We need a pneumatic rodless slide for a firm that rents out packing and assembly stations. Their stations go from site to site, get set up by whoever is on shift, and run hard in dusty halls, at up to 60 °C next to heat tunnels. Carriages get jammed and rammed. When that happens nothing may break, and the operator must get it running again without spare parts. They also want to grease it in place between hires.

It needs a 13 in stroke, 12 kg centred on a level carriage, 200 N of push at the load from filtered air at 100 psi, and speeds up to 400 mm/s. The loaded carriage may sit no more than 0.3 mm lower at mid-stroke than at the ends. Keep it inside 560 x 130 x 60 mm with its fittings, and under 3.5 kg. Their frames have two screws at each end, 41.3 mm apart across and 450.85 mm apart lengthwise: 1/4 in cap screws from above, or 5/16-24 from below. Their tooling plates take four #10-32 screws on 54 mm along the travel by 42 mm across. Air comes by 1/4 in hose to 1/8 NPT ports, and some stations have no room for a hose past the ends. Leave places for their 4 mm round position switches and a 1/2-20 shock absorber at each end. Valves, throttles and emergency stop are on the station.

We expect 1,000 a year, with other strokes to follow, so go easy on tooling. It's a mid-priced product: cost matters, but not ahead of surviving hire. We have CNC lathes and mills, saws, presses, grinding and a small moulding shop, and local suppliers for castings, extrusions, sheet work, heat treatment, plating and standard pneumatic parts.

# The design

**What the load asks of the air**

The load needs 200 N, and I allow 30 N for friction in guides and wipers. At 0.69 MPa, 230 N needs 333 mm² of piston. A 3/4 in bore has 285 mm² and gives 197 N, which is too little. A 7/8 in bore, 22.2 mm, has 387 mm² and gives 267 N.

The frame's screws set the length. Between 19.05 mm thick end blocks on 450.85 mm centres there is 431.8 mm. The stroke takes 330.2 mm, which leaves 101.6 mm: a 79.4 mm carriage and 11.1 mm of stop at each end.

**Pushing through a closed wall**

A slotted cylinder with a sealing band joins piston and carriage solidly, and would carry this thrust easily. But its band lies open to the dust, and a rammed carriage drives the shock straight into the piston. I choose a closed tube with magnets on both sides of its wall. An overload along the travel parts the magnets, with no solid link between them to break. To recouple, the operator runs the piston to one end, dumps the air so that the carriage can't drive on over a hand, and pushes the carriage after it.

Each side has three 6 mm NdFeB rings between four 3 mm steel poles, like poles facing. The steel faces are 21.5 and 24.6 mm across, so 1.55 mm apart radially, with a 0.8 mm stainless wall between them. Hoop stress in that wall is 0.69 x 22.2 / (2 x 0.8) = 9.6 MPa, so pressure doesn't ask for more. Tube, sleeve and piston shaft are austenitic stainless, because magnetic steel there would short the field.

I estimate breakaway at 300 N cold and 270 N at 60 °C, both to be tested.

**Rods beside the tube, and below its axis**

Two 5/8 in rods guide the carriage and tie the end blocks together, so there is no base plate. Under the tube, they would make the slide more than 60 mm high: the load face is 25.4 mm above the axis, and 20 mm of cartridge bore and 20.6 mm of rod wiper would come below it. Beside it, the load face is at 52.4 mm.

The rods lie 9.5 mm below the tube's axis to make room for the shock absorbers. The rod bumpers are 24 mm across, so an absorber's thread must be at least 12 + 6.35 = 18.35 mm above the rod. With rods level with the tube, that thread would break out of the block's top.

For sag, 12 kg plus a carriage of about 0.8 kg puts 63 N on each rod. Taken as simply supported, FL³/48EI = 63 x 431.8³ / (48 x 205,000 x 3,071) = 0.17 mm. Half-inch rods would sag 0.40 mm.

Thrust acts on the tube's axis, 25.4 mm below the load face, which gives 5.1 N m of pitch. Bush centres are 49.4 mm apart, so each bush takes 51 N from pitch and 31 N from weight. Over 20 x 15.9 mm that is 0.26 MPa, light for greased bronze.

**A magnet cartridge that follows the tube**

The rods sag and the tube doesn't follow them. The outer magnets therefore sit in a thin sleeve with its own acetal bearings on the tube. The sleeve has 0.5 mm of clearance all round in the carriage and hangs in two soft O-rings. Spacers and circlips pass the thrust on, with 0.3 mm of end float each way.

**Clamping the tube**

The tube stands between two flanged inserts on the floors of the block seats, and is faced 0.05 mm longer than the rods leave room for. Tube and rods together have a stiffness of about 22 kN/mm, so the rod screws clamp it with about 1.1 kN at 20 °C. The stainless tube grows more than the rods, which raises this to about 3.3 kN at 60 °C. A face seal smaller than the bore lets the air press each insert onto its seat with 0.69 x (387 - 249) = 95 N.

**Which stop takes the hit**

The carriage must stop first, or it never seats at a repeatable place. Steel washers and urethane bumpers on the rods meet it. The washers are needed because the carriage touches only a narrow rim round its wiper recesses. The piston can run on 3 mm, which keeps the carriage pressed home. Then its own urethane bumper meets the insert, before the coupling's estimated peak.

I rate the rod bumpers for 0.26 J, which is 12.9 kg, piston included, moving at 200 mm/s.

**Getting air past the mounting screw**

The end port is near a block's corner and the tube is in the middle, with a mounting screw between them. Two slanted 3 mm drillings pass behind the screw from a pocket closed by a pressed-in disc. At 400 mm/s the piston takes 155 cm³/s, or 22 m/s through a 3 mm way. A second port on top, sunk 2 mm, would put its fitting 67.8 mm high, past the 60 mm allowed and in the way of overhanging tooling. So each block has only its end port. For stations with no room for a hose past the ends, two swivel elbows are to come in the box, but they aren't chosen or in the model yet. They replace the straight fittings and turn the hoses out sideways. The 560 mm leave 45 mm past each block, and I allow elbows that stand out 25 mm and reach 23 mm sideways from the port's axis.

**Grease and switches**

A nipple on the carriage's front feeds a room round the sleeve. Slanted ways lead from it to the rod bores, and holes in sleeve and bearings to the tube. A 6 mm magnet in the carriage's rear face trips switches in an extruded track. The blocks have track holes on both sides; moving the track means turning the carriage round too. The slide itself has no cables. Hoses go to fixed blocks, so none of them flexes.

**Making a thousand a year, in several strokes**

- One end block serves both ends, turned round. It is milled from 6061 flat bar, since a die-casting tool would be hard to recover on 2,000 pieces.
- The carriage starts as a cored 6061 extrusion, so little of its centre has to be cut away.
- Rods, tube and track are cut to length. They alone change with the stroke.
- Sleeve, bearings, bushes, inserts, poles and piston parts are turned. Washers are laser-cut and rod bumpers cut from urethane tube. Only the small piston bumper needs a mould.
- Magnets, seals, circlips, screws, fittings, elbows and the nipple are bought.

**Assembly and service**

Piston and cartridge are built first, with opposite polarity. The cartridge goes into the carriage between its O-rings, spacers and circlips. Then one block takes its insert, the tube, the piston, the second insert and the rods, and each rod a bumper and a washer. The carriage slides over that insert's cone, which leads the wipers onto the tube, and is pushed on until the magnets couple. The other washers and bumpers follow. The second block goes on with both blocks on a flat plate, then the track. Rod and track screws get medium threadlocker, so a key still undoes them.

**Check against the brief**

- Stroke: met, 330.2 mm.
- Push of 200 N: to be tested. The air gives 267 N against 230 N, and the 37 N between them must cover the piston seals' friction and the back pressure of the exhaust. The coupling's estimated margin is 1.3 cold and 1.17 at 60 °C.
- 12 kg with 0.3 mm sag: met by calculation, 0.17 mm. Sag grows with the cube of the span, so strokes beyond about 420 mm need a lower payload.
- 400 mm/s: missed with 12 kg on the bumpers alone, which allow 200 mm/s, or about 2.3 kg at 400 mm/s. Full load at full speed needs the shock absorbers. Each stands 35 mm off centre, so it also twists the carriage, and its body may stand out past the fittings, where some stations have no room. Before release both absorbers must be chosen and tested at full load and speed, twist included, and the buyer must say whether stations without that room may run 12 kg at 200 mm/s. The model doesn't yet have the chosen absorbers.
- Size: met, 508 x 114 x 52.4 mm over fittings, nipple and track, of 560 x 130 x 60 mm allowed. With the largest elbows I allow, it is 469.9 + 2 x 25 = 520 mm long and 2 x (41.2 + 23) = 128.4 mm wide, and no higher.
- Mass: met by estimate, 2.8 to 3.1 kg against 3.5 kg, of which the rods are about 1.33 kg.
- Frame, tooling, hose, switch and absorber interfaces: met, except for hoses where there is no room past the ends. Frame holes are 41.3 x 450.85 mm apart, 6.9 mm wide and tapped 5/16-24 from below; the #10-32 holes are 54 x 42 mm apart. The 1/8 NPT fittings take 1/4 in hose, the track's 4.3 mm slot takes 4 mm switches, and each block has a 1/2-20 hole. Those stations wait for the elbows, which must be chosen before release.
- Jams and ramming: to be tested. At 60 °C and full pressure a stall is close to breakaway, so the magnets may part and need recoupling. The freed piston then runs on into its insert, with up to 267 N behind it. Its impact speed must be worked out before release, and bumper and insert sized for it. A blow from the side loads the rods, and the magnets don't relieve it. The buyer must say how hard such blows are, so that rods and bushes can be checked.
- Greasing in place: provided for rods and tube bearings, but not for the piston, which keeps the grease put in at assembly. How the grease divides is to be tested, as the rod bores fill more easily than the tube bearings.
- Dust: closed tube and wipers on tube and rods; to be tested.
- Other strokes with little tooling: met, as only rods, tube and track change, in length. One mould and two extrusion dies serve all strokes.
- Cost: not costed. Made and bought parts and assembly have yet to be priced.

Three more weak spots stay open. Each tube is faced to suit its pair of rods, so a spare tube must be fitted, unless tube and rods are sold as a set. The carriage wall beside the rod wipers is only 1.2 mm, and must be thickened unless it is shown to survive ramming. There is no brake, so the carriage can be moved once the air is dumped; I must ask the buyer whether any station needs it held.

design.py (build123d, millimetres) builds the pieces and their assembly, and ends with product, the parts list, where each made piece names the folder of its shop programs. Its other words: bodies: what moves as one, the first standing still; joins: how the copies of a body hold; joints: a tree, each at 0 in the pose drawn; after: joints that move first; flexible: thin and springy; stops: copies that meet at the end of a range; order: each copy with the way it comes from, and how far; show: about six seconds of the product at work; slack: loose by nature, but captive; carries: the load of its use; yearly: how many are made in a year; spec: the ratings, loads, sizes and flows of such a product; drives: what moves each axis; tools: tool points with their payload.

FILE: design.py
"""Magnetically coupled rodless pneumatic slide: 7/8 in bore, 13 in stroke, 100 psi."""

import math

from build123d import *


INCH = 25.4

# Threads: major diameter, pitch, tap drill
M3 = (3, 0.5, 2.5)
M6 = (6, 1.0, 5.0)
M8 = (8, 1.25, 6.8)
UNF_10 = (4.83, INCH / 32, 4.1)  # #10-32
UNF_5_16 = (7.94, INCH / 24, 6.9)  # 5/16-24
UNF_1_2 = (12.7, INCH / 20, 11.5)  # 1/2-20
NPT_1_8 = (10.24, INCH / 27, 8.95)
NPT_TAPER = 1 / 16  # on the diameter

# Layout
STROKE = 13 * INCH
CARRIAGE_L = 79.4
CARRIAGE_X = 2.2  # from mid-stroke
BUMPER_D, BUMPER_L = 24, 9.6
BUMPER_BORE = 15.2  # urethane of 90 Shore A, stretched over the rod
WASHER_D, WASHER_T = 24, 1.5
WASHER_BORE = 16.3
LOOSE_WASHER_X = (-140.5, -124.7)
SPAN = STROKE + CARRIAGE_L + 2 * (BUMPER_L + WASHER_T)
TUBE_Z = 27
ROD_Y, ROD_Z = 35, 17.5
LEAD = 0.5  # lead-in chamfer
BREAK = 0.3  # broken edge
SEAL_TAPER = 30  # lead-in for a seal

# Cylinder tube and guide rods
TUBE_D = 23.8
BORE = 22.2  # 7/8 in
TUBE_EDGE, TUBE_EDGE_L = 0.1, 0.4  # the insert's nose leads the wipers up to this edge
TUBE_LEAD, TUBE_LEAD_L = 0.35, 1.2  # lead-in for U-cups and O-rings
ROD_FIT = 5 / 8 * INCH  # the seats
ROD_D = ROD_FIT - 0.06  # before the chrome
ROD_IN = 5
ROD_L = SPAN + 2 * ROD_IN
ROD_TAP, ROD_DRILL = 18, 22
ROD_SCREW_L = 20
# The rods are the tie rods. The tube is faced to suit its pair, within 0.03, so that their screws clamp it between the inserts with about 1 kN
INSERT_FLANGE, TUBE_NIP = 2.5, 0.05
TUBE_L = ROD_L - 2 * INSERT_FLANGE + TUBE_NIP

# End block: x from its inner face outward, the port toward +y
BLOCK_T, BLOCK_W, BLOCK_H = 0.75 * INCH, 98.4, 2 * INCH
TUBE_SEAT_D, TUBE_SEAT_DEEP = 23.9, ROD_IN  # one cutter leaves all three floors in one plane
CHAMBER_D, CHAMBER_DEEP = 11, 14
ROD_SCREW_HOLE, ROD_SCREW_CBORE, ROD_SCREW_SUNK = 9, 14, 8.5
MOUNT_Y, MOUNT_CBORE, MOUNT_SUNK = 13 / 16 * INCH, 10.5, 8.5  # for 1/4 in socket cap screws
MOUNT_TAP = 12  # 5/16-24 from below
SHOCK_Z = 39.7  # 1/2-20 for a shock absorber, above a rod
PORT_Y, PORT_Z = 41.2, 41.7
PORT_TAP, PORT_DRILL = 7.9, 11.5  # from the gauge plane, past which a standard taper tap projects 0.312 in (ASME B94.9)
SOCKET_D, SOCKET_DEEP = 8, 5.5
TRACK_HOLE_Z = 26.2
TRACK_HOLE_TAP, TRACK_HOLE_DRILL = 7, 8.5

# The mounting hole stands between port and chamber. Two straight drillings pass behind it from one plugged pocket
POCKET_Z, POCKET_D, POCKET_DEEP = 34, 13, 4.5
WAY_D, WAY_SLANT, WAY_START, WAY_L = 3, 25, 1.75, 20.5
COVER_D, COVER_T, COVER_TIGHT = 15, 3, 0.06  # a disc pressed in flush, with sealant; h8 in an H7 seat, tight at both limits

# Tube insert
O_TUBE, O_BLOCK, O_SLEEVE = (19.5, 1.5), (14, 2), (35, 3)  # bore and cord of the O-rings
O_GROOVE_W, O_GROOVE_DEEP = 2, 1.2
O_RECESS_D, O_RECESS_DEEP = 17.8, 1.5  # a face seal smaller than the bore, so that the air presses the insert onto its seat (95 N)
INSERT_PLAY = 0.12
INSERT_NOSE = 1  # cone on the flange, over which the carriage goes onto the tube
INSERT_X = SPAN / 2 + TUBE_SEAT_DEEP - INSERT_FLANGE  # the flange lies on the seat's floor
INSERT_GROOVE_Z = 4
INSERT_WAY = 5

# Switch track, for 4 mm round switches
TRACK_L = SPAN + 2 * BLOCK_T
TRACK_T, TRACK_H, TRACK_TOP = 0.25 * INCH, 19, 39.8
TRACK_WEB, TRACK_HEAD, TRACK_FOOT = 2.5, 8, 2
TRACK_SLOT_D, TRACK_SLOT_MOUTH, TRACK_SLOT_IN = 4.3, 3, 2.4
TRACK_LINE_Z, TRACK_LINE_W = 2, 1.8  # vee line along the inner face
TRACK_SCREW_HOLE = 3.6
TRACK_SCREW_X = (SPAN + BLOCK_T) / 2
TRACK_SCREW_Z = TRACK_HOLE_Z - (TRACK_TOP - TRACK_H)

# Carriage: its origin lies on the tube's axis
CARRIAGE_W = 93
PAD_W, PAD_TOP, PAD_STEP = 51.6, INCH, 2
SIDE_TOP, SIDE_BOTTOM = 21, -18
BELLY_W, BELLY_Z = 77, -23.5
LOAD_X, LOAD_Y = 54, 42  # four #10-32 holes
LOAD_TAP, LOAD_DRILL = 8, 10
CENTRE_BORE = 36
GLAND_D, GLAND_W, GLAND_LEAD = 40, 4, 0.6  # at each end, for the O-ring that shuts the grease room
CLIP_GROOVE_D, CLIP_GROOVE_W, CLIP_T, CLIP_X = 42.5, 1.85, 1.75, 35.1  # DIN 472, 40 x 1.75
GREASE_ROOM_D, GREASE_ROOM_L = 39, 53  # round the sleeve, filled at assembly
BUSH_SEAT = 0.75 * INCH
ROD_WIPER_D, ROD_WIPER_T, ROD_WIPER_TIGHT, RECESS_DEEP = 13 / 16 * INCH, 3.2, 0.2, 5
NIPPLE_X, NIPPLE_Z = -24, 12
NIPPLE_TAP = 6.5
NIPPLE_DRILL = CARRIAGE_W / 2 - math.sqrt((CENTRE_BORE / 2) ** 2 - NIPPLE_Z**2)  # into the grease room
GREASE_WAY_D, GREASE_WAY_X, GREASE_WAY_L = 3.5, -16, 17.5  # slanted ways from beside the nipple to the rod bores
SENSE_D, SENSE_T, SENSE_PLAY = 6, 3, 0.2  # switch magnet
SENSE_Z = TRACK_TOP - TRACK_HEAD / 2 - TUBE_Z  # level with the track's slot
LABEL_W, LABEL_H, LABEL_T, LABEL_R = 2 * INCH, 1.25 * INCH, 0.2, 1
LABEL_X, LABEL_Z = 8.8, 1

# Guide bush
BUSH_L, BUSH_FLANGE_D, BUSH_FLANGE_T, BUSH_TIGHT = 20, 20.4, 1.5, 0.05
BUSH_BORE = ROD_FIT + 0.05  # it closes by 0.02 when it is pressed in

# Coupling: three magnets between four poles on each side of the tube's wall, like poles facing
MAGNETS, MAGNET_T, POLE_T = 3, 6, 3
PITCH = MAGNET_T + POLE_T
STACK = MAGNETS * PITCH + POLE_T
INNER_POLE_D, INNER_POLE_BORE, INNER_MAGNET_D, INNER_MAGNET_BORE = 21.5, 6.1, 21, 6.2
OUTER_D, OUTER_POLE_BORE, OUTER_MAGNET_D, OUTER_MAGNET_BORE = 33.3, 24.6, 33, 25

# Floating cartridge round the tube
SLEEVE_D, SLEEVE_BORE, SLEEVE_L = 35, OUTER_D + 0.1, 63.8
BEARING_L = (SLEEVE_L - STACK) / 2
BEARING_BORE = 23.9
TUBE_WIPER_D, TUBE_WIPER_T = 30, 4.5
GREASE_Z, GREASE_HOLE = 6.5, 2.5  # from the stack
GREASE_GROOVE_W, GREASE_GROOVE_DEEP = 4, 1
SPACER_D, SPACER_BORE, SPACER_T = GLAND_D - 0.2, 26, 3
GLAND_X = CLIP_X - SPACER_T - GLAND_W

# Piston
SHAFT_D, SHAFT_LEAD = 6, 0.7
SHAFT_THREAD, SHAFT_SPARE = 10, 2  # in each piston end, and beyond it, so that the ends clamp the stack
SHAFT_L = STACK + 2 * SHAFT_THREAD
END_D, END_L = 21.8, 22.5
END_TAP, END_DRILL = 12, 14.5
WEAR_D, WEAR_SEAT, WEAR_L, WEAR_PLAY, WEAR_SPLIT = BORE - 0.12, 19, 7, 0.2, 1.5
OIL_Z, OIL_W, OIL_D = 10, 2, 20.2  # grease pocket
CUP_Z, CUP_GROOVE_W, CUP_ROOT, CUP_T = 15.5, 4, 5 / 8 * INCH, 3.2
NECK_D, NECK_L, HEAD_D, HEAD_L = 10, 2, 12, 1.5
KEY_AF, KEY_DEEP, KEY_DRILL = 5, 4.5, 6  # hexagon socket
NOSE_D, NOSE_L, NOSE_VENT_W, NOSE_VENT_DEEP = 19, 5.5, 2, 1.2  # piston bumper, urethane of 80 Shore A
NOSE_DRAFT = 1
# The carriage meets its stops first. The piston runs on, through the cartridge's 0.3 of end float and up to 2.7 of lead, and so presses
# the carriage on them with its whole thrust; its bumper lands before the coupling's peak, at 3.8 of lead
OVERTRAVEL = 3
INSERT_SPIGOT = INSERT_X - (STROKE / 2 + OVERTRAVEL + STACK / 2 + END_L + NOSE_L)
LIP = 0.2  # how far a sealing lip is drawn into its face

# Fittings
FITTING_NECK = 3
FITTING_AF, FITTING_HEX, FITTING_D, FITTING_ROUND = 7 / 16 * INCH, 8, 10.2, 4
FITTING_IN, FITTING_WAY, HOSE_D = 6, 4.6, 0.25 * INCH
FITTING_L = FITTING_NECK + FITTING_HEX + FITTING_ROUND
COLLAR_D, COLLAR_L = 10.2, 4
COLLAR_STEM_D, COLLAR_STEM_L, COLLAR_BARB = 8, 5, 0.5
NIPPLE_AF, NIPPLE_HEX, NIPPLE_BALL, NIPPLE_L = 0.25 * INCH, 3.5, 6.4, 12
NIPPLE_IN = 5  # it opens into the grease room, which the air never reaches

# Ratings
BAR = 6.9  # 100 psi
AIR_THRUST = round(BAR / 10 * math.pi * BORE**2 / 4)  # N; the coupling lets go at 300, and at 270 when it is at 60 C
THRUST = 200  # N; bushes and wipers take 30 more under the payload
PAYLOAD = 12  # kg

UP = (Align.CENTER, Align.CENTER, Align.MIN)
DOWN = (Align.CENTER, Align.CENTER, Align.MAX)


def annulus(outer, inner, z=0):
    with BuildSketch(Plane.XY.offset(z)) as ring:
        Circle(outer / 2)
        Circle(inner / 2, mode=Mode.SUBTRACT)
    return ring.sketch


def hexagon(across_flats, z=0):
    with BuildSketch(Plane.XY.offset(z)) as face:
        RegularPolygon(across_flats / 2, 6, major_radius=False)
    return face.sketch


def half_section(*points):
    """Half section of a round piece about Z, from (diameter, z) corners."""
    with BuildSketch(Plane.XZ) as half:
        Polygon(*[(d / 2, z) for d, z in points], align=None)
    return half.sketch


def rims(piece, d, *heights):
    """The round edges of diameter d at those heights."""
    return [e for e in piece.edges().filter_by(GeomType.CIRCLE) if abs(2 * e.radius - d) < 1e-4 and any(abs(e.arc_center.Z - z) < 1e-4 for z in heights)]


def hole(d, depth, lead=0.0, point=0, taper=45):
    """A hole down from the current locations, with a chamfered mouth and, with a point angle, the drill's cone."""
    cone = d / 2 / math.tan(math.radians(point / 2)) if point else 0
    mouth = [(d + 2 * lead, 0), (d, -lead / math.tan(math.radians(taper)))] if lead else [(d, 0)]
    add(Solid.revolve(half_section((0, 0), *mouth, (d, -depth), (0, -depth - cone)).face(), 360, Axis.Z), mode=Mode.SUBTRACT)


def tapped(thread, depth, drilled, lead=BREAK, point=140):
    hole(thread[0], depth, lead)
    hole(thread[2], drilled, point=point)


def pipe_thread(start, end):
    """Half section of a 1/8 NPT thread between two heights, with its gauge plane at z = 0."""
    return half_section((0, start), *[(NPT_1_8[0] + z * NPT_TAPER, z) for z in (start, end)], (0, end))


def pipe_port(mouth=NPT_1_8[2]):
    """A taper-tapped port down from the current locations, countersunk to the diameter mouth."""
    add(Solid.revolve(pipe_thread(0, -PORT_TAP).face(), 360, Axis.Z), mode=Mode.SUBTRACT)
    hole(NPT_1_8[2], PORT_DRILL, (mouth - NPT_1_8[2]) / 2)


def air_ways():
    """Start and direction of the two slanted ways in an end block."""
    start, slant = Vector(BLOCK_T - WAY_START, MOUNT_Y, POCKET_Z), math.radians(WAY_SLANT)
    aims = [Vector(0, y - MOUNT_Y, z - POCKET_Z).normalized() for y, z in ((PORT_Y, PORT_Z), (0, TUBE_Z))]
    return [(start, aim * math.cos(slant) - Vector(math.sin(slant), 0, 0)) for aim in aims]


def grease_ways():
    """Start and direction of the ways from the carriage's grease room to its rod bores, drilled at 45 degrees through the centre bore's mouth."""
    aims = [Vector(0, side * ROD_Y, ROD_Z - TUBE_Z).normalized() for side in (-1, 1)]
    return [(aim * (CENTRE_BORE / 2 - GREASE_WAY_D / 2) + Vector(GREASE_WAY_X, 0, 0), (aim + Vector(1, 0, 0)).normalized()) for aim in aims]


def make_end_block():
    inner = lambda y, z: Plane((0, y, z), z_dir=(-1, 0, 0))
    outer = lambda y, z: Plane((BLOCK_T, y, z), z_dir=(1, 0, 0))
    with BuildPart() as block:
        Box(BLOCK_T, BLOCK_W, BLOCK_H, align=(Align.MIN, Align.CENTER, Align.MIN))
        # Tube seat and the air chamber behind it
        with Locations(inner(0, TUBE_Z)):
            hole(TUBE_SEAT_D, TUBE_SEAT_DEEP, LEAD)
            hole(CHAMBER_D, CHAMBER_DEEP)
        # Rod seats and their screws
        with Locations(inner(-ROD_Y, ROD_Z), inner(ROD_Y, ROD_Z)):
            hole(ROD_FIT, ROD_IN, LEAD)
            hole(ROD_SCREW_HOLE, BLOCK_T)
        with Locations(outer(-ROD_Y, ROD_Z), outer(ROD_Y, ROD_Z)):
            hole(ROD_SCREW_CBORE, ROD_SCREW_SUNK, BREAK)
        with Locations(inner(-ROD_Y, SHOCK_Z), outer(-ROD_Y, SHOCK_Z)):
            hole(UNF_1_2[0], BLOCK_T, LEAD)
        with Locations(inner(PORT_Y, PORT_Z)):
            hole(SOCKET_D, SOCKET_DEEP, LEAD)
        # End port, 1/8 NPT, and its ways to the chamber
        with Locations(outer(PORT_Y, PORT_Z)):
            pipe_port(NPT_1_8[0] + 2 * BREAK)
        with Locations(outer(MOUNT_Y, POCKET_Z)):
            hole(COVER_D, COVER_T, BREAK)
            hole(POCKET_D, POCKET_DEEP)
        with Locations(*[Plane(start, z_dir=-way) for start, way in air_ways()]):
            hole(WAY_D, WAY_L, point=118)
        # Mounting holes
        with Locations(*[(BLOCK_T / 2, y, BLOCK_H) for y in (-MOUNT_Y, MOUNT_Y)]):
            hole(MOUNT_CBORE, MOUNT_SUNK, BREAK)
            hole(UNF_5_16[2], BLOCK_H)
        with Locations(*[Plane((BLOCK_T / 2, y, 0), z_dir=(0, 0, -1)) for y in (-MOUNT_Y, MOUNT_Y)]):
            hole(UNF_5_16[0], MOUNT_TAP, BREAK)
        # The track can be screwed to either side
        with Locations(*[Plane((BLOCK_T / 2, side * BLOCK_W / 2, TRACK_HOLE_Z), z_dir=(0, side, 0)) for side in (-1, 1)]):
            tapped(M3, TRACK_HOLE_TAP, TRACK_HOLE_DRILL, LEAD)
    return block.part


def carriage_outline(pad_top=PAD_TOP):
    half = [(BELLY_W / 2, BELLY_Z), (CARRIAGE_W / 2, SIDE_BOTTOM), (CARRIAGE_W / 2, SIDE_TOP), (PAD_W / 2, PAD_TOP - PAD_STEP), (PAD_W / 2, pad_top)]
    return half + [(-y, z) for y, z in reversed(half)]


def make_carriage():
    ends = lambda y, z: [Plane((side * CARRIAGE_L / 2, y, z), z_dir=(side, 0, 0)) for side in (-1, 1)]
    with BuildPart() as carriage:
        with BuildSketch(Plane.YZ):
            Polygon(*carriage_outline(), align=None)
        extrude(amount=CARRIAGE_L / 2, both=True)
        # Cartridge bore, with its glands, grease room and circlip grooves
        with Locations(*ends(0, 0)):
            hole(GLAND_D, CARRIAGE_L / 2 - GLAND_X, GLAND_LEAD, taper=SEAL_TAPER)
        with Locations(*[Plane((side * GLAND_X, 0, 0), z_dir=(side, 0, 0)) for side in (-1, 1)]):
            hole(CENTRE_BORE, GLAND_X, BREAK)
        Cylinder(GREASE_ROOM_D / 2, GREASE_ROOM_L, rotation=(0, 90, 0), mode=Mode.SUBTRACT)
        with Locations(*[Plane((side * CLIP_X, 0, 0), z_dir=(side, 0, 0)) for side in (-1, 1)]):
            Cylinder(CLIP_GROOVE_D / 2, CLIP_GROOVE_W, align=UP, mode=Mode.SUBTRACT)
        # Bush bores, with recesses for flange and wiper
        with Locations(*ends(-ROD_Y, ROD_Z - TUBE_Z), *ends(ROD_Y, ROD_Z - TUBE_Z)):
            hole(BUSH_SEAT, CARRIAGE_L)
            hole(ROD_WIPER_D, RECESS_DEEP, BREAK)
        # Load holes, #10-32
        with Locations((0, 0, PAD_TOP)), GridLocations(LOAD_X, LOAD_Y, 2, 2):
            tapped(UNF_10, LOAD_TAP, LOAD_DRILL, 0.2)
        # Grease ways
        with Locations(Plane((NIPPLE_X, -CARRIAGE_W / 2, NIPPLE_Z), z_dir=(0, -1, 0))):
            tapped(UNF_10, NIPPLE_TAP, NIPPLE_DRILL, lead=0, point=118)
        with Locations(*[Plane(start, z_dir=-way) for start, way in grease_ways()]):
            hole(GREASE_WAY_D, GREASE_WAY_L, point=118)
        # Pocket of the switch magnet
        with Locations(Plane((0, CARRIAGE_W / 2, SENSE_Z), z_dir=(0, 1, 0))):
            hole(SENSE_D + SENSE_PLAY, SENSE_T, point=118)
    return carriage.part


def make_cylinder_tube():
    with BuildPart() as tube:
        end = [(BORE, TUBE_LEAD_L), (BORE + 2 * TUBE_LEAD, 0), (TUBE_D - 2 * TUBE_EDGE, 0), (TUBE_D, TUBE_EDGE_L)]
        revolve(half_section(*end, *[(d, TUBE_L - z) for d, z in reversed(end)]), Axis.Z)
    return tube.part


def make_guide_rod():
    with BuildPart() as rod:
        Cylinder(ROD_D / 2, ROD_L, align=UP)
        chamfer(rims(rod, ROD_D, 0, ROD_L), LEAD)
        with Locations(Plane((0, 0, 0), z_dir=(0, 0, -1)), Plane.XY.offset(ROD_L)):
            tapped(M8, ROD_TAP, ROD_DRILL)
    return rod.part


def make_tube_insert():
    """The flange lies below z = 0, in the block; the spigot above it, in the tube."""
    flange, spigot = TUBE_SEAT_D - INSERT_PLAY, BORE - INSERT_PLAY
    cone = INSERT_NOSE / math.tan(math.radians(SEAL_TAPER))
    with BuildPart() as insert:
        revolve(half_section((0, 0), (flange, 0), (flange, cone - INSERT_FLANGE), (flange - 2 * INSERT_NOSE, -INSERT_FLANGE), (0, -INSERT_FLANGE)), Axis.Z)
        Cylinder(spigot / 2, INSERT_SPIGOT, align=UP)
        chamfer(rims(insert, spigot, INSERT_SPIGOT), LEAD)
        extrude(annulus(BORE, BORE - 2 * O_GROOVE_DEEP, INSERT_GROOVE_Z), O_GROOVE_W / 2, both=True, mode=Mode.SUBTRACT)
        with Locations(Plane((0, 0, -INSERT_FLANGE), z_dir=(0, 0, -1))):
            hole(O_RECESS_D, O_RECESS_DEEP, BREAK)
        Hole(INSERT_WAY / 2)
    return insert.part


def make_gallery_cover():
    """z = 0 lies on the pocket's shoulder."""
    with BuildPart() as cover:
        Cylinder((COVER_D + COVER_TIGHT) / 2, COVER_T, align=UP)
        chamfer(rims(cover, COVER_D + COVER_TIGHT, 0), BREAK)
    return cover.part


def track_section():
    """Seen along the track: y from the face that lies on the blocks, z from its lower edge."""
    slot_z = TRACK_H - TRACK_HEAD / 2
    with BuildSketch() as profile:
        Rectangle(TRACK_WEB, TRACK_H, align=Align.MIN)
        Rectangle(TRACK_T, TRACK_FOOT, align=Align.MIN)
        with Locations((0, TRACK_H - TRACK_HEAD)):
            Rectangle(TRACK_T, TRACK_HEAD, align=Align.MIN)
        fillet(profile.vertices(), 0.4)
        with Locations((TRACK_T - TRACK_SLOT_IN, slot_z)):
            Circle(TRACK_SLOT_D / 2, mode=Mode.SUBTRACT)
            Rectangle(TRACK_T, TRACK_SLOT_MOUTH, align=(Align.MIN, Align.CENTER), mode=Mode.SUBTRACT)
        with Locations((0, TRACK_LINE_Z)):
            RegularPolygon(TRACK_LINE_W / 2, 4, mode=Mode.SUBTRACT)
    return profile.sketch


def make_switch_track():
    with BuildPart() as track:
        extrude(Plane.YZ * track_section(), TRACK_L / 2, both=True)
        with Locations(*[Plane((x, TRACK_WEB, TRACK_SCREW_Z), z_dir=(0, 1, 0)) for x in (-TRACK_SCREW_X, TRACK_SCREW_X)]):
            hole(TRACK_SCREW_HOLE, TRACK_WEB)
    return track.part


def plain_ring(outer, inner, length):
    with BuildPart() as ring:
        extrude(annulus(outer, inner), length)
    return ring.part


def make_rod_bumper():
    return plain_ring(BUMPER_D, BUMPER_BORE, BUMPER_L)


def make_bumper_washer():
    return plain_ring(WASHER_D, WASHER_BORE, WASHER_T)


def make_inner_pole():
    return plain_ring(INNER_POLE_D, INNER_POLE_BORE, POLE_T)


def make_outer_pole():
    return plain_ring(OUTER_D, OUTER_POLE_BORE, POLE_T)


def make_spacer():
    with BuildPart() as spacer:
        extrude(annulus(SPACER_D, SPACER_BORE), SPACER_T)
        chamfer(rims(spacer, SPACER_D, SPACER_T), BREAK)
    return spacer.part


def make_guide_bush():
    """The flange lies below z = 0."""
    with BuildPart() as bush:
        extrude(annulus(BUSH_SEAT + BUSH_TIGHT, BUSH_BORE), BUSH_L)
        extrude(annulus(BUSH_FLANGE_D, BUSH_BORE), -BUSH_FLANGE_T)
        chamfer(rims(bush, BUSH_SEAT + BUSH_TIGHT, BUSH_L), LEAD)
        chamfer(rims(bush, BUSH_BORE, -BUSH_FLANGE_T, BUSH_L), BREAK)
    return bush.part


def make_magnet_sleeve():
    with BuildPart() as sleeve:
        extrude(annulus(SLEEVE_D, SLEEVE_BORE), SLEEVE_L / 2, both=True)
        for d in (SLEEVE_BORE, SLEEVE_D):
            chamfer(rims(sleeve, d, -SLEEVE_L / 2, SLEEVE_L / 2), BREAK)
        with Locations(*[Plane((SLEEVE_D / 2, 0, side * (STACK / 2 + GREASE_Z)), z_dir=(1, 0, 0)) for side in (-1, 1)]):
            hole(GREASE_HOLE, SLEEVE_D / 2)
    return sleeve.part


def make_tube_bearing():
    """z = 0 lies on the stack. Grease passes from the outer groove through a cross hole to the inner one, round the tube."""
    with BuildPart() as bearing:
        extrude(annulus(OUTER_D, BEARING_BORE), BEARING_L)
        with Locations((0, 0, BEARING_L)):
            hole(TUBE_WIPER_D, TUBE_WIPER_T, BREAK)
        chamfer(rims(bearing, OUTER_D, 0) + rims(bearing, BEARING_BORE, 0, BEARING_L - TUBE_WIPER_T), LEAD)
        for d in (OUTER_D, BEARING_BORE + 2 * GREASE_GROOVE_DEEP):
            extrude(annulus(d, d - 2 * GREASE_GROOVE_DEEP, GREASE_Z), GREASE_GROOVE_W / 2, both=True, mode=Mode.SUBTRACT)
        with Locations(Plane((OUTER_D / 2, 0, GREASE_Z), z_dir=(1, 0, 0))):
            hole(GREASE_HOLE, OUTER_D / 2)
    return bearing.part


def make_piston_shaft():
    with BuildPart() as shaft:
        Cylinder(SHAFT_D / 2, SHAFT_L)
        chamfer(shaft.edges().filter_by(GeomType.CIRCLE), SHAFT_LEAD)
    return shaft.part


def make_piston_end():
    """z = 0 lies on the stack. The shaft's hole is blind, so that no air passes through the piston."""
    top = END_L + NECK_L + HEAD_L
    with BuildPart() as end:
        Cylinder(END_D / 2, END_L, align=UP)
        with Locations((0, 0, END_L)):
            Cylinder(NECK_D / 2, NECK_L, align=UP)
        with Locations((0, 0, top)):
            Cylinder(HEAD_D / 2, HEAD_L, align=DOWN)
        for root, z, width in ((WEAR_SEAT, 0, WEAR_L), (OIL_D, OIL_Z, OIL_W), (CUP_ROOT, CUP_Z, CUP_GROOVE_W)):
            extrude(annulus(END_D, root, z), width, mode=Mode.SUBTRACT)
        chamfer(rims(end, END_D, END_L) + rims(end, WEAR_SEAT, 0), LEAD)
        chamfer(rims(end, HEAD_D, top), (HEAD_D - NECK_D) / 2)
        with Locations(Plane((0, 0, 0), z_dir=(0, 0, -1))):
            tapped(M6, END_TAP, END_DRILL)
        with Locations((0, 0, top)):
            hole(KEY_AF, KEY_DRILL, point=140)
        extrude(hexagon(KEY_AF, top), -KEY_DEEP, mode=Mode.SUBTRACT)
    return end.part


def make_wear_ring():
    with BuildPart() as ring:
        extrude(annulus(WEAR_D, WEAR_SEAT), WEAR_L - WEAR_PLAY)
        Box(WEAR_D, WEAR_SPLIT, WEAR_L, align=(Align.MIN, Align.CENTER, Align.MIN), mode=Mode.SUBTRACT)
    return ring.part


def make_piston_bumper():
    """Its lip snaps behind the piston's head; the vents let air in behind it when it lies on the insert."""
    lean = 2 * math.tan(math.radians(NOSE_DRAFT))
    recess = HEAD_D + 0.2
    with BuildPart() as bumper:
        revolve(half_section((NECK_D, 0), (NOSE_D, 0), (NOSE_D - lean * NOSE_L, NOSE_L), (recess + lean * (NOSE_L - NECK_L), NOSE_L), (recess, NECK_L), (NECK_D, NECK_L)), Axis.Z)
        with Locations((0, 0, NOSE_L)):
            Box(NOSE_D, NOSE_VENT_W, NOSE_VENT_DEEP, align=DOWN, mode=Mode.SUBTRACT)
    return bumper.part


def make_label():
    with BuildPart() as label:
        with BuildSketch():
            RectangleRounded(LABEL_W, LABEL_H, LABEL_R)
        extrude(amount=LABEL_T)
    return label.part


# Bought parts


def make_inner_magnet():
    return plain_ring(INNER_MAGNET_D, INNER_MAGNET_BORE, MAGNET_T)


def make_outer_magnet():
    return plain_ring(OUTER_MAGNET_D, OUTER_MAGNET_BORE, MAGNET_T)


def make_switch_magnet():
    with BuildPart() as magnet:
        Cylinder(SENSE_D / 2, SENSE_T, align=UP)
        chamfer(magnet.edges().filter_by(GeomType.CIRCLE), 0.15)
    return magnet.part


def make_o_ring(bore, cord):
    with BuildPart() as ring:
        Torus((bore + cord) / 2, cord / 2)
    return ring.part


def make_u_cup():
    """The lips point to +z, toward the pressure."""
    inner, outer = CUP_ROOT - 2 * LIP, BORE + 2 * LIP
    with BuildPart() as cup:
        revolve(half_section((CUP_ROOT, 0), (END_D, 0), (outer, CUP_T), (outer - 1.8, CUP_T), (END_D - 2, CUP_T / 2), (CUP_ROOT + 2, CUP_T / 2), (inner + 1.8, CUP_T), (inner, CUP_T)), Axis.Z)
    return cup.part


def make_wiper(shaft, seat, length):
    """The lip points to +z, outward."""
    lip, middle = shaft - 2 * LIP, (shaft + seat) / 2
    with BuildPart() as wiper:
        revolve(half_section((shaft + 0.6, 0), (seat, 0), (seat, length), (seat - 1.6, length), (middle, length / 2), (lip + 1.4, length), (lip, length)), Axis.Z)
    return wiper.part


def make_circlip():
    gap, lug_r = 10, 18
    with BuildPart() as clip:
        with BuildSketch():
            Circle(CLIP_GROOVE_D / 2)
            with Locations((0.6, 0)):
                Circle(CLIP_GROOVE_D / 2 - 3.3, mode=Mode.SUBTRACT)
            with PolarLocations(lug_r, 2, -24, 96):
                Circle(2.6)
                Circle(1.25, mode=Mode.SUBTRACT)
            Rectangle(CLIP_GROOVE_D, gap, align=(Align.MIN, Align.CENTER), mode=Mode.SUBTRACT)
        extrude(amount=CLIP_T)
    return clip.part


def make_rod_screw():
    with BuildPart() as screw:
        Cylinder(M8[0] / 2, ROD_SCREW_L, align=DOWN)
        Cylinder(13 / 2, 8, align=UP)
        chamfer(rims(screw, 13, 8) + rims(screw, M8[0], -ROD_SCREW_L), 0.7)
        extrude(hexagon(6, 8), -4.4, mode=Mode.SUBTRACT)
    return screw.part


def make_track_screw():
    with BuildPart() as screw:
        with BuildSketch(Plane.XZ):
            with BuildLine():
                Polyline((1.15, 1.65), (0, 1.65), (0, -8), (1.15, -8), (1.5, -7.65), (1.5, 0), (2.85, 0), (2.85, 0.25))
                RadiusArc((2.85, 0.25), (1.15, 1.65), -3.3)
            make_face()
        revolve(axis=Axis.Z)
        extrude(hexagon(2, 1.65), -1.1, mode=Mode.SUBTRACT)
    return screw.part


def collar_barb(mouth):
    return annulus(COLLAR_STEM_D + 2 * COLLAR_BARB, HOSE_D, mouth - COLLAR_STEM_L)


def make_fitting():
    """z = 0 is the block's face."""
    hex_top, corners = FITTING_NECK + FITTING_HEX, FITTING_AF / math.cos(math.radians(30))
    with BuildPart() as fitting:
        extrude(hexagon(FITTING_AF, FITTING_NECK), FITTING_HEX)
        revolve(half_section((0, FITTING_NECK), (FITTING_AF - 0.2, FITTING_NECK), (corners + 0.2, FITTING_NECK + 0.6), (corners + 0.2, hex_top - 0.6), (FITTING_AF - 0.2, hex_top), (0, hex_top)), Axis.Z, mode=Mode.INTERSECT)
        revolve(pipe_thread(FITTING_NECK - 1.5, -FITTING_IN), Axis.Z)
        extrude(annulus(NPT_1_8[2], FITTING_WAY), FITTING_NECK)
        extrude(annulus(FITTING_D, FITTING_WAY, hex_top), FITTING_ROUND)
        with Locations((0, 0, FITTING_L)):
            hole(COLLAR_STEM_D, COLLAR_STEM_L)
            hole(HOSE_D, FITTING_HEX + FITTING_ROUND - 1)
            hole(FITTING_WAY, FITTING_L + FITTING_IN)
        extrude(collar_barb(FITTING_L), 1, mode=Mode.SUBTRACT)
    return fitting.part


def make_release_collar():
    with BuildPart() as collar:
        extrude(annulus(COLLAR_D, HOSE_D), COLLAR_L)
        fillet(rims(collar, COLLAR_D, COLLAR_L), 1)
        extrude(annulus(COLLAR_STEM_D, HOSE_D), -COLLAR_STEM_L)
        extrude(collar_barb(0), 1)
    return collar.part


def make_grease_nipple():
    neck, tip = 4.6, 4
    with BuildPart() as nipple:
        with BuildSketch(Plane.XZ):
            with BuildLine():
                Polyline((tip / 2, NIPPLE_L), (0, NIPPLE_L), (0, -NIPPLE_IN), (UNF_10[0] / 2, -NIPPLE_IN), (UNF_10[0] / 2, 0), (3, 0), (3, NIPPLE_HEX + 1), (neck / 2, NIPPLE_HEX + 2.5), (neck / 2, NIPPLE_L - 4.7))
                ThreePointArc((neck / 2, NIPPLE_L - 4.7), (NIPPLE_BALL / 2, NIPPLE_L - 2.5), (tip / 2, NIPPLE_L))
            make_face()
        revolve(axis=Axis.Z)
        extrude(hexagon(NIPPLE_AF), NIPPLE_HEX)
        Hole(0.9)
    return nipple.part


def along(side, x, y=0, z=TUBE_Z):
    """A place with its z along the slide, toward that side."""
    return Pos(x, y, z) * Rot(0, side * 90, 0)

if __name__ == "__main__":
    SIDES = (-1, 1)  # left and right; also front and rear
    X0 = CARRIAGE_X
    blocks = [Pos(s * SPAN / 2, 0, 0) * Rot(0, 0, 90 - 90 * s) for s in SIDES]
    rods = [(s, f * ROD_Y) for s in SIDES for f in SIDES]
    inserts = [along(-s, s * INSERT_X) for s in SIDES]
    halves = [along(s, X0 + s * STACK / 2) for s in SIDES]
    fittings = [b * along(1, BLOCK_T, PORT_Y, PORT_Z) * Rot(0, 0, 30) for b in blocks]
    poles = [along(1, X0 - STACK / 2 + k * PITCH) for k in range(MAGNETS + 1)]
    magnets = [p * Pos(0, 0, POLE_T) for p in poles[:-1]]
    washers = [along(1, x - WASHER_T / 2, f * ROD_Y, ROD_Z) for x, f in zip(LOOSE_WASHER_X, SIDES)]
    washers += [along(-1, SPAN / 2 - BUMPER_L, f * ROD_Y, ROD_Z) for f in SIDES]
    recesses = [(s, X0 + s * (CARRIAGE_L / 2 - RECESS_DEEP), y) for s, y in rods]
    front = lambda x, z: Pos(X0 + x, -CARRIAGE_W / 2, TUBE_Z + z) * Rot(90, 0, 0)
    rear = lambda x, y, z: Pos(x, y, z) * Rot(-90, 0, 0)

    block, rod, insert, cover = make_end_block(), make_guide_rod(), make_tube_insert(), make_gallery_cover()
    rod_bumper, washer, bush, spacer = make_rod_bumper(), make_bumper_washer(), make_guide_bush(), make_spacer()
    bearing, outer_pole, inner_pole = make_tube_bearing(), make_outer_pole(), make_inner_pole()
    piston_end, wear_ring, piston_bumper = make_piston_end(), make_wear_ring(), make_piston_bumper()
    outer_magnet, inner_magnet, u_cup, circlip = make_outer_magnet(), make_inner_magnet(), make_u_cup(), make_circlip()
    tube_o_ring, block_o_ring, sleeve_o_ring = make_o_ring(*O_TUBE), make_o_ring(*O_BLOCK), make_o_ring(*O_SLEEVE)
    rod_wiper, tube_wiper = make_wiper(ROD_D, ROD_WIPER_D + ROD_WIPER_TIGHT, ROD_WIPER_T), make_wiper(TUBE_D, TUBE_WIPER_D, TUBE_WIPER_T)
    rod_screw, track_screw = make_rod_screw(), make_track_screw()
    fitting, collar = make_fitting(), make_release_collar()

    assembly = Compound(children=[
        *[b * block for b in blocks],  # End block
        *[b * along(1, BLOCK_T - COVER_T, MOUNT_Y, POCKET_Z) * cover for b in blocks],  # Gallery cover
        *[f * fitting for f in fittings],  # Fitting
        *[f * Pos(0, 0, FITTING_L) * collar for f in fittings],  # Release collar
        *[i * insert for i in inserts],  # Tube insert
        *[i * Pos(0, 0, INSERT_GROOVE_Z) * tube_o_ring for i in inserts],  # Tube O-ring
        *[i * Pos(0, 0, O_RECESS_DEEP / 2 - INSERT_FLANGE) * block_o_ring for i in inserts],  # Block O-ring
        along(1, -TUBE_L / 2) * make_cylinder_tube(),  # Cylinder tube-1
        *[along(1, -ROD_L / 2, f * ROD_Y, ROD_Z) * rod for f in SIDES],  # Guide rod
        *[along(s, s * (TRACK_L / 2 - ROD_SCREW_SUNK), y, ROD_Z) * rod_screw for s, y in rods],  # Rod screw
        *[along(-s, s * SPAN / 2, y, ROD_Z) * rod_bumper for s, y in rods],  # Rod bumper
        *[w * washer for w in washers],  # Bumper washer
        Pos(0, BLOCK_W / 2, TRACK_TOP - TRACK_H) * make_switch_track(),  # Switch track-1
        *[rear(s * TRACK_SCREW_X, BLOCK_W / 2 + TRACK_WEB, TRACK_HOLE_Z) * track_screw for s in SIDES],  # Track screw
        Pos(X0, 0, TUBE_Z) * make_carriage(),  # Carriage-1
        *[along(-s, x, y, ROD_Z) * bush for s, x, y in recesses],  # Guide bush
        *[along(s, x + s * BUSH_FLANGE_T, y, ROD_Z) * rod_wiper for s, x, y in recesses],  # Rod wiper
        front(NIPPLE_X, NIPPLE_Z) * make_grease_nipple(),  # Grease nipple-1
        front(LABEL_X, LABEL_Z) * make_label(),  # Label-1
        rear(X0, CARRIAGE_W / 2 - SENSE_T, TUBE_Z + SENSE_Z) * make_switch_magnet(),  # Switch magnet-1
        along(-1, X0) * make_magnet_sleeve(),  # Magnet sleeve-1
        *[p * outer_pole for p in poles],  # Outer pole
        *[m * outer_magnet for m in magnets],  # Outer magnet
        *[h * bearing for h in halves],  # Tube bearing
        *[h * Pos(0, 0, BEARING_L - TUBE_WIPER_T) * tube_wiper for h in halves],  # Tube wiper
        *[along(s, X0 + s * (GLAND_X + GLAND_W / 2)) * sleeve_o_ring for s in SIDES],  # Sleeve O-ring
        *[along(-s, X0 + s * CLIP_X) * spacer for s in SIDES],  # Spacer
        *[along(s, X0 + s * CLIP_X) * Rot(0, 0, 90 + 90 * s) * circlip for s in SIDES],  # Circlip
        along(1, X0) * make_piston_shaft(),  # Piston shaft-1
        *[p * inner_pole for p in poles],  # Inner pole
        *[m * inner_magnet for m in magnets],  # Inner magnet
        *[h * piston_end for h in halves],  # Piston end
        *[h * wear_ring for h in halves],  # Wear ring
        *[h * Pos(0, 0, CUP_Z) * u_cup for h in halves],  # U-cup
        *[h * Pos(0, 0, END_L) * piston_bumper for h in halves],  # Piston bumper
    ])


def made(name, material, finish, **more):
    return {name: {"folder": name.lower().replace(" ", "_"), "material": material, "finish": finish, **more}}


def o_ring(bore, cord):
    return {"bought": f"ORING {bore}x{cord}", "material": "rubber NBR"}


def thread(kind, male, start, end):
    return {"male": male, "d": kind[0], "pitch": round(kind[1], 3), "from": [0, 0, start], "to": [0, 0, end]}


def copies(name, count):
    return [f"{name}-{k + 1}" for k in range(count)]


def put(names, way=None, travel=40):
    names = [names] if isinstance(names, str) else names
    return {"put": names, "from": way, "travel": travel} if way else {"put": names}


def stacked(kind, way, travel):
    """Poles and magnets in turn."""
    return [put(f"{kind} {'magnet' if k % 2 else 'pole'}-{k // 2 + 1}", way, travel) for k in range(2 * MAGNETS + 1)]


LEFT, RIGHT, FRONT, REAR = [-1, 0, 0], [1, 0, 0], [0, -1, 0], [0, 1, 0]
ENDS = ((1, LEFT, RIGHT), (2, RIGHT, LEFT))  # copy, outward, inward
TRAVEL = (-STROKE / 2 - CARRIAGE_X, STROKE / 2 - CARRIAGE_X)
WASHER_HOME = -SPAN / 2 + BUMPER_L + WASHER_T / 2
WASHER_FAR = CARRIAGE_X - CARRIAGE_L / 2 - WASHER_T / 2
LOOSE = [(k + 1, name, x, side * ROD_Y) for k, (name, x, side) in enumerate(zip(("front washer", "rear washer"), LOOSE_WASHER_X, (-1, 1)))]
MEETS = [x - WASHER_FAR for x in LOOSE_WASHER_X]
FITTING_NAME = "push-in fitting 1/8 NPT x 1/4 in hose, 10 bar"


def first_stroke(start, end, speed=250):
    washers = {name: min(0, end - meets) for (k, name, x, y), meets in zip(LOOSE, MEETS)}
    return {"move": {"stroke": end, **washers}, "seconds": round((start - end) / speed, 2), "steady": True}


product = {
    "name": "Rodless pneumatic slide, magnetically coupled, 7/8 in bore x 13 in stroke",
    "yearly": 1000,
    "pieces": {
        **made("End block", "aluminium 6061-T6", "anodised aluminium"),
        **made("Gallery cover", "aluminium 6061-T6", "aluminium"),
        **made("Tube insert", "aluminium 6061-T6", "aluminium"),
        **made("Cylinder tube", "stainless steel 304", "stainless steel"),
        **made("Guide rod", "hardened shaft steel", "chrome"),
        **made("Rod bumper", "TPU", "#101c1e plastic"),
        **made("Bumper washer", "stainless steel 304", "stainless steel"),
        **made("Switch track", "aluminium 6063-T6", "anodised aluminium"),
        **made("Carriage", "aluminium 6061-T6", "anodised aluminium"),
        **made("Guide bush", "phosphor bronze", "bronze"),
        **made("Label", "PET", "#c6c6bc plastic"),
        **made("Magnet sleeve", "stainless steel 304", "stainless steel"),
        **made("Outer pole", "free-cutting steel 11SMnPb30", "zinc steel"),
        **made("Tube bearing", "acetal (POM)", "white plastic"),
        **made("Spacer", "aluminium 6061-T6", "aluminium"),
        **made("Piston shaft", "stainless steel 303", "stainless steel", threads=[thread(M6, True, s * SHAFT_L / 2, s * (STACK / 2 - SHAFT_SPARE)) for s in (-1, 1)]),
        **made("Inner pole", "free-cutting steel 11SMnPb30", "zinc steel"),
        **made("Piston end", "aluminium 6061-T6", "aluminium", threads=[thread(M6, False, 0, END_TAP)]),
        **made("Wear ring", "acetal (POM)", "white plastic"),
        **made("Piston bumper", "TPU", "#101c1e plastic"),
        "Outer magnet": {"bought": "ring magnet NdFeB N35 33 x 25 x 6, axial, nickel plated", "material": "NdFeB", "finish": "nickel", "grams": 16.4},
        "Inner magnet": {"bought": "ring magnet NdFeB N35 21 x 6.2 x 6, axial, nickel plated", "material": "NdFeB", "finish": "nickel", "grams": 14.2},
        "Switch magnet": {"bought": "MAGNET 6x3"},
        "Tube O-ring": o_ring(*O_TUBE),
        "Block O-ring": o_ring(*O_BLOCK),
        "Sleeve O-ring": o_ring(*O_SLEEVE),  # soft, 50 Shore A, so that the cartridge still follows the tube
        "U-cup": {"bought": "U-cup piston seal NBR 5/8 x 7/8 x 1/8 in", "material": "rubber NBR", "finish": "black rubber", "grams": 0.6},
        "Rod wiper": {"bought": "wiper lip seal, urethane on a steel ring, 5/8 x 13/16 x 1/8 in", "material": "TPU", "finish": "black rubber", "grams": 0.9},
        "Tube wiper": {"bought": "wiper lip seal, urethane, 24 x 30 x 4.5", "material": "TPU", "finish": "black rubber", "grams": 1},
        "Circlip": {"bought": "circlip DIN 472 40 x 1.75", "material": "spring steel", "finish": "blackened steel", "grams": 4.7, "flexible": True},
        "Rod screw": {"bought": f"ISO4762 M8x{ROD_SCREW_L}"},
        "Track screw": {"bought": "ISO7380 M3x8"},
        "Fitting": {"bought": FITTING_NAME, "material": "brass", "finish": "nickel", "grams": 9, "threads": [thread(NPT_1_8, True, FITTING_NECK - 1.5, -FITTING_IN)]},
        "Release collar": {"bought": FITTING_NAME, "material": "acetal (POM)", "finish": "#f4560c plastic", "grams": 0.4},
        "Grease nipple": {"bought": "grease nipple #10-32, straight", "material": "steel", "finish": "zinc steel", "grams": 2.5, "threads": [thread(UNF_10, True, 0, -NIPPLE_IN)]},
    },
    "bodies": {
        "frame": copies("End block", 2),
        # Piston and carriage are two bodies that only their magnets couple: the piston leads by 1.8 mm at the rated thrust.
        "carriage": [
            "Carriage-1", "Grease nipple-1", "Label-1", "Switch magnet-1", "Magnet sleeve-1", "Piston shaft-1",
            *copies("Guide bush", 4), *copies("Rod wiper", 4),
            *[c for name in ("Outer pole", "Inner pole") for c in copies(name, MAGNETS + 1)],
            *[c for name in ("Outer magnet", "Inner magnet") for c in copies(name, MAGNETS)],
            *[c for name in ("Tube bearing", "Tube wiper", "Sleeve O-ring", "Spacer", "Circlip", "Piston end", "Wear ring", "U-cup", "Piston bumper") for c in copies(name, 2)],
        ],
        **{name: [f"Bumper washer-{k}"] for k, name, x, y in LOOSE},
    },
    "joins": [
        ["Inner magnet-2", "Outer magnet-2", "magnet"],
        *[[f"Rod screw-{k + 1}", f"Guide rod-{k % 2 + 1}", "glue"] for k in range(4)],
        *[[f"Track screw-{k}", f"End block-{k}", "glue"] for k in (1, 2)],
        *[[f"Piston end-{k}", "Piston shaft-1", "glue"] for k in (1, 2)],
        *[[f"Piston bumper-{k}", f"Piston end-{k}", "snap"] for k in (1, 2)],
        *[[f"Rod bumper-{k + 1}", f"Guide rod-{k % 2 + 1}", "press"] for k in range(4)],
        *[[f"Gallery cover-{k}", f"End block-{k}", "press"] for k in (1, 2)],  # with anaerobic sealant
        *[[c, "Carriage-1", "press"] for c in copies("Guide bush", 4) + copies("Rod wiper", 4)],
        *[[c, "Carriage-1", "snap"] for c in copies("Circlip", 2)],
        ["Switch magnet-1", "Carriage-1", "glue"],  # epoxy
        ["Label-1", "Carriage-1", "glue"],  # self-adhesive
    ],
    "joints": [
        {"name": "stroke", "type": "slide", "on": "frame", "moves": "carriage", "at": [CARRIAGE_X, 0, TUBE_Z], "axis": RIGHT, "range": TRAVEL,
         "after": {name: WASHER_HOME - x for k, name, x, y in LOOSE}},
        *[{"name": name, "type": "slide", "on": "frame", "moves": name, "at": [x, y, ROD_Z], "axis": RIGHT, "range": [WASHER_HOME - x, WASHER_FAR - x], "slack": True} for k, name, x, y in LOOSE],
    ],
    "stops": [
        {"joint": "stroke", "at": TRAVEL[0], "between": ["Carriage-1", "Bumper washer-1"]},
        {"joint": "stroke", "at": TRAVEL[1], "between": ["Carriage-1", "Bumper washer-3"]},
    ],
    # Supply: air at 2 to 6.9 bar from the host's 5/2 valve, by 1/4 in hose to each fitting. No electric part is fitted.
    # The host also throttles the speed, dumps the air in an emergency and guards the gap between carriage and blocks.
    # The bumpers end a stroke of up to 0.26 J, the payload at 200 mm/s; for more, the host screws shock absorbers into the 1/2-20 holes.
    "drives": [{"joint": "stroke", "by": ["Cylinder tube-1", "Piston end-1"], "rated": THRUST, "peak": AIR_THRUST, "speed": 400}],
    "tools": [{"on": "Carriage-1", "at": [CARRIAGE_X, 0, TUBE_Z + PAD_TOP], "payload_kg": PAYLOAD}],
    "carries": [{"on": ["Carriage-1"], "newtons": round(PAYLOAD * 9.81)}],
    "order": [
        *[{"group": f"piston end {k}", "steps": [put(f"Piston end-{k}"), put(f"Wear ring-{k}", inward, 12), put(f"U-cup-{k}", outward, 15), put(f"Piston bumper-{k}", outward, 10)]} for k, outward, inward in ENDS],
        {"group": "piston", "steps": [put("@piston end 1"), put("Piston shaft-1", RIGHT, 15), *stacked("Inner", RIGHT, 40), put("@piston end 2", RIGHT, 15)]},
        {"group": "cartridge", "steps": [
            put("Magnet sleeve-1"), put("Tube bearing-1", LEFT, 25), *stacked("Outer", RIGHT, 50), put("Tube bearing-2", RIGHT, 25),
            put("Tube wiper-1", LEFT, 10), put("Tube wiper-2", RIGHT, 10)]},
        {"group": "carriage", "steps": [
            put("Carriage-1"),
            put(["Guide bush-1", "Guide bush-2"], LEFT, 30), put(["Guide bush-3", "Guide bush-4"], RIGHT, 30),
            put(["Rod wiper-1", "Rod wiper-2"], LEFT, 10), put(["Rod wiper-3", "Rod wiper-4"], RIGHT, 10),
            put("Sleeve O-ring-1", LEFT, 15), put("Spacer-1", LEFT, 12), put("Circlip-1", LEFT, 10), put("@cartridge", RIGHT, 80),
            put("Sleeve O-ring-2", RIGHT, 15), put("Spacer-2", RIGHT, 12), put("Circlip-2", RIGHT, 10),
            put("Grease nipple-1", FRONT, 10), put("Switch magnet-1", REAR, 10), put("Label-1", FRONT, 10)]},
        *[{"group": f"insert {k}", "steps": [put(f"Tube insert-{k}"), put(f"Tube O-ring-{k}", inward, 12), put(f"Block O-ring-{k}", outward, 8)]} for k, outward, inward in ENDS],
        *[{"group": f"block {k}", "steps": [
            put(f"End block-{k}"), put(f"Gallery cover-{k}", outward, 8),
            put([f"Fitting-{k}", f"Release collar-{k}"], outward, 12)]} for k, outward, inward in ENDS],
        put("@block 1"),
        put("@insert 1", RIGHT, 12),
        put("Cylinder tube-1", RIGHT, 20),
        put("@piston", RIGHT, 270),
        put("@insert 2", RIGHT, 20),  # before the carriage, which its nose leads onto the tube
        put(copies("Guide rod", 2), RIGHT, 12),
        put(["Rod screw-1", "Rod screw-2"], LEFT, 35),
        put(["Rod bumper-1", "Rod bumper-2"], RIGHT, 450),
        put(["Bumper washer-1", "Bumper washer-2"], RIGHT, 375),
        put("@carriage", RIGHT, 270),  # it first drives the piston against the left insert, and is pushed on there until the stacks couple
        put(["Bumper washer-3", "Bumper washer-4"], RIGHT, 25),
        put(["Rod bumper-3", "Rod bumper-4"], RIGHT, 20),
        put("@block 2", RIGHT, 12),
        put(["Rod screw-3", "Rod screw-4"], RIGHT, 35),
        put("Switch track-1", REAR, 15),
        put(copies("Track screw", 2), REAR, 15),
    ],
    "show": [
        {"move": {"stroke": TRAVEL[1]}, "seconds": 1},
        first_stroke(TRAVEL[1], MEETS[1]),
        first_stroke(MEETS[1], MEETS[0]),
        first_stroke(MEETS[0], TRAVEL[0]),
        {"move": {"stroke": TRAVEL[1]}, "seconds": 1.6},
        {"move": {"stroke": TRAVEL[0]}, "seconds": 1.6},
        {"move": {"stroke": 0}, "seconds": 0.9},
    ],
    "spec": {
        "size": [TRACK_L + 2 * (FITTING_L + COLLAR_L), None, TUBE_Z + PAD_TOP],
        "grams": 2800,
        "mates": [["End block-1", "1/8 NPT"], ["End block-2", "1/8 NPT"], ["End block-1", "1/2-20"], ["Carriage-1", "10-32"]],
        "work": [{"drive": "stroke", "by": "fluid", "out": "stroke", "travel": STROKE, "newtons": THRUST, "rated": AIR_THRUST}],
        "loads": [{"in": "Cylinder tube-1", "bar": BAR}],
        "flows": [
            {"of": "air", "bar": BAR, "bore": WAY_D, "in": [s * (TRACK_L / 2 + FITTING_L), s * PORT_Y, PORT_Z], "out": [CARRIAGE_X + s * CARRIAGE_L, 0, TUBE_Z]}
            for s in (-1, 1)
        ],
    },
}
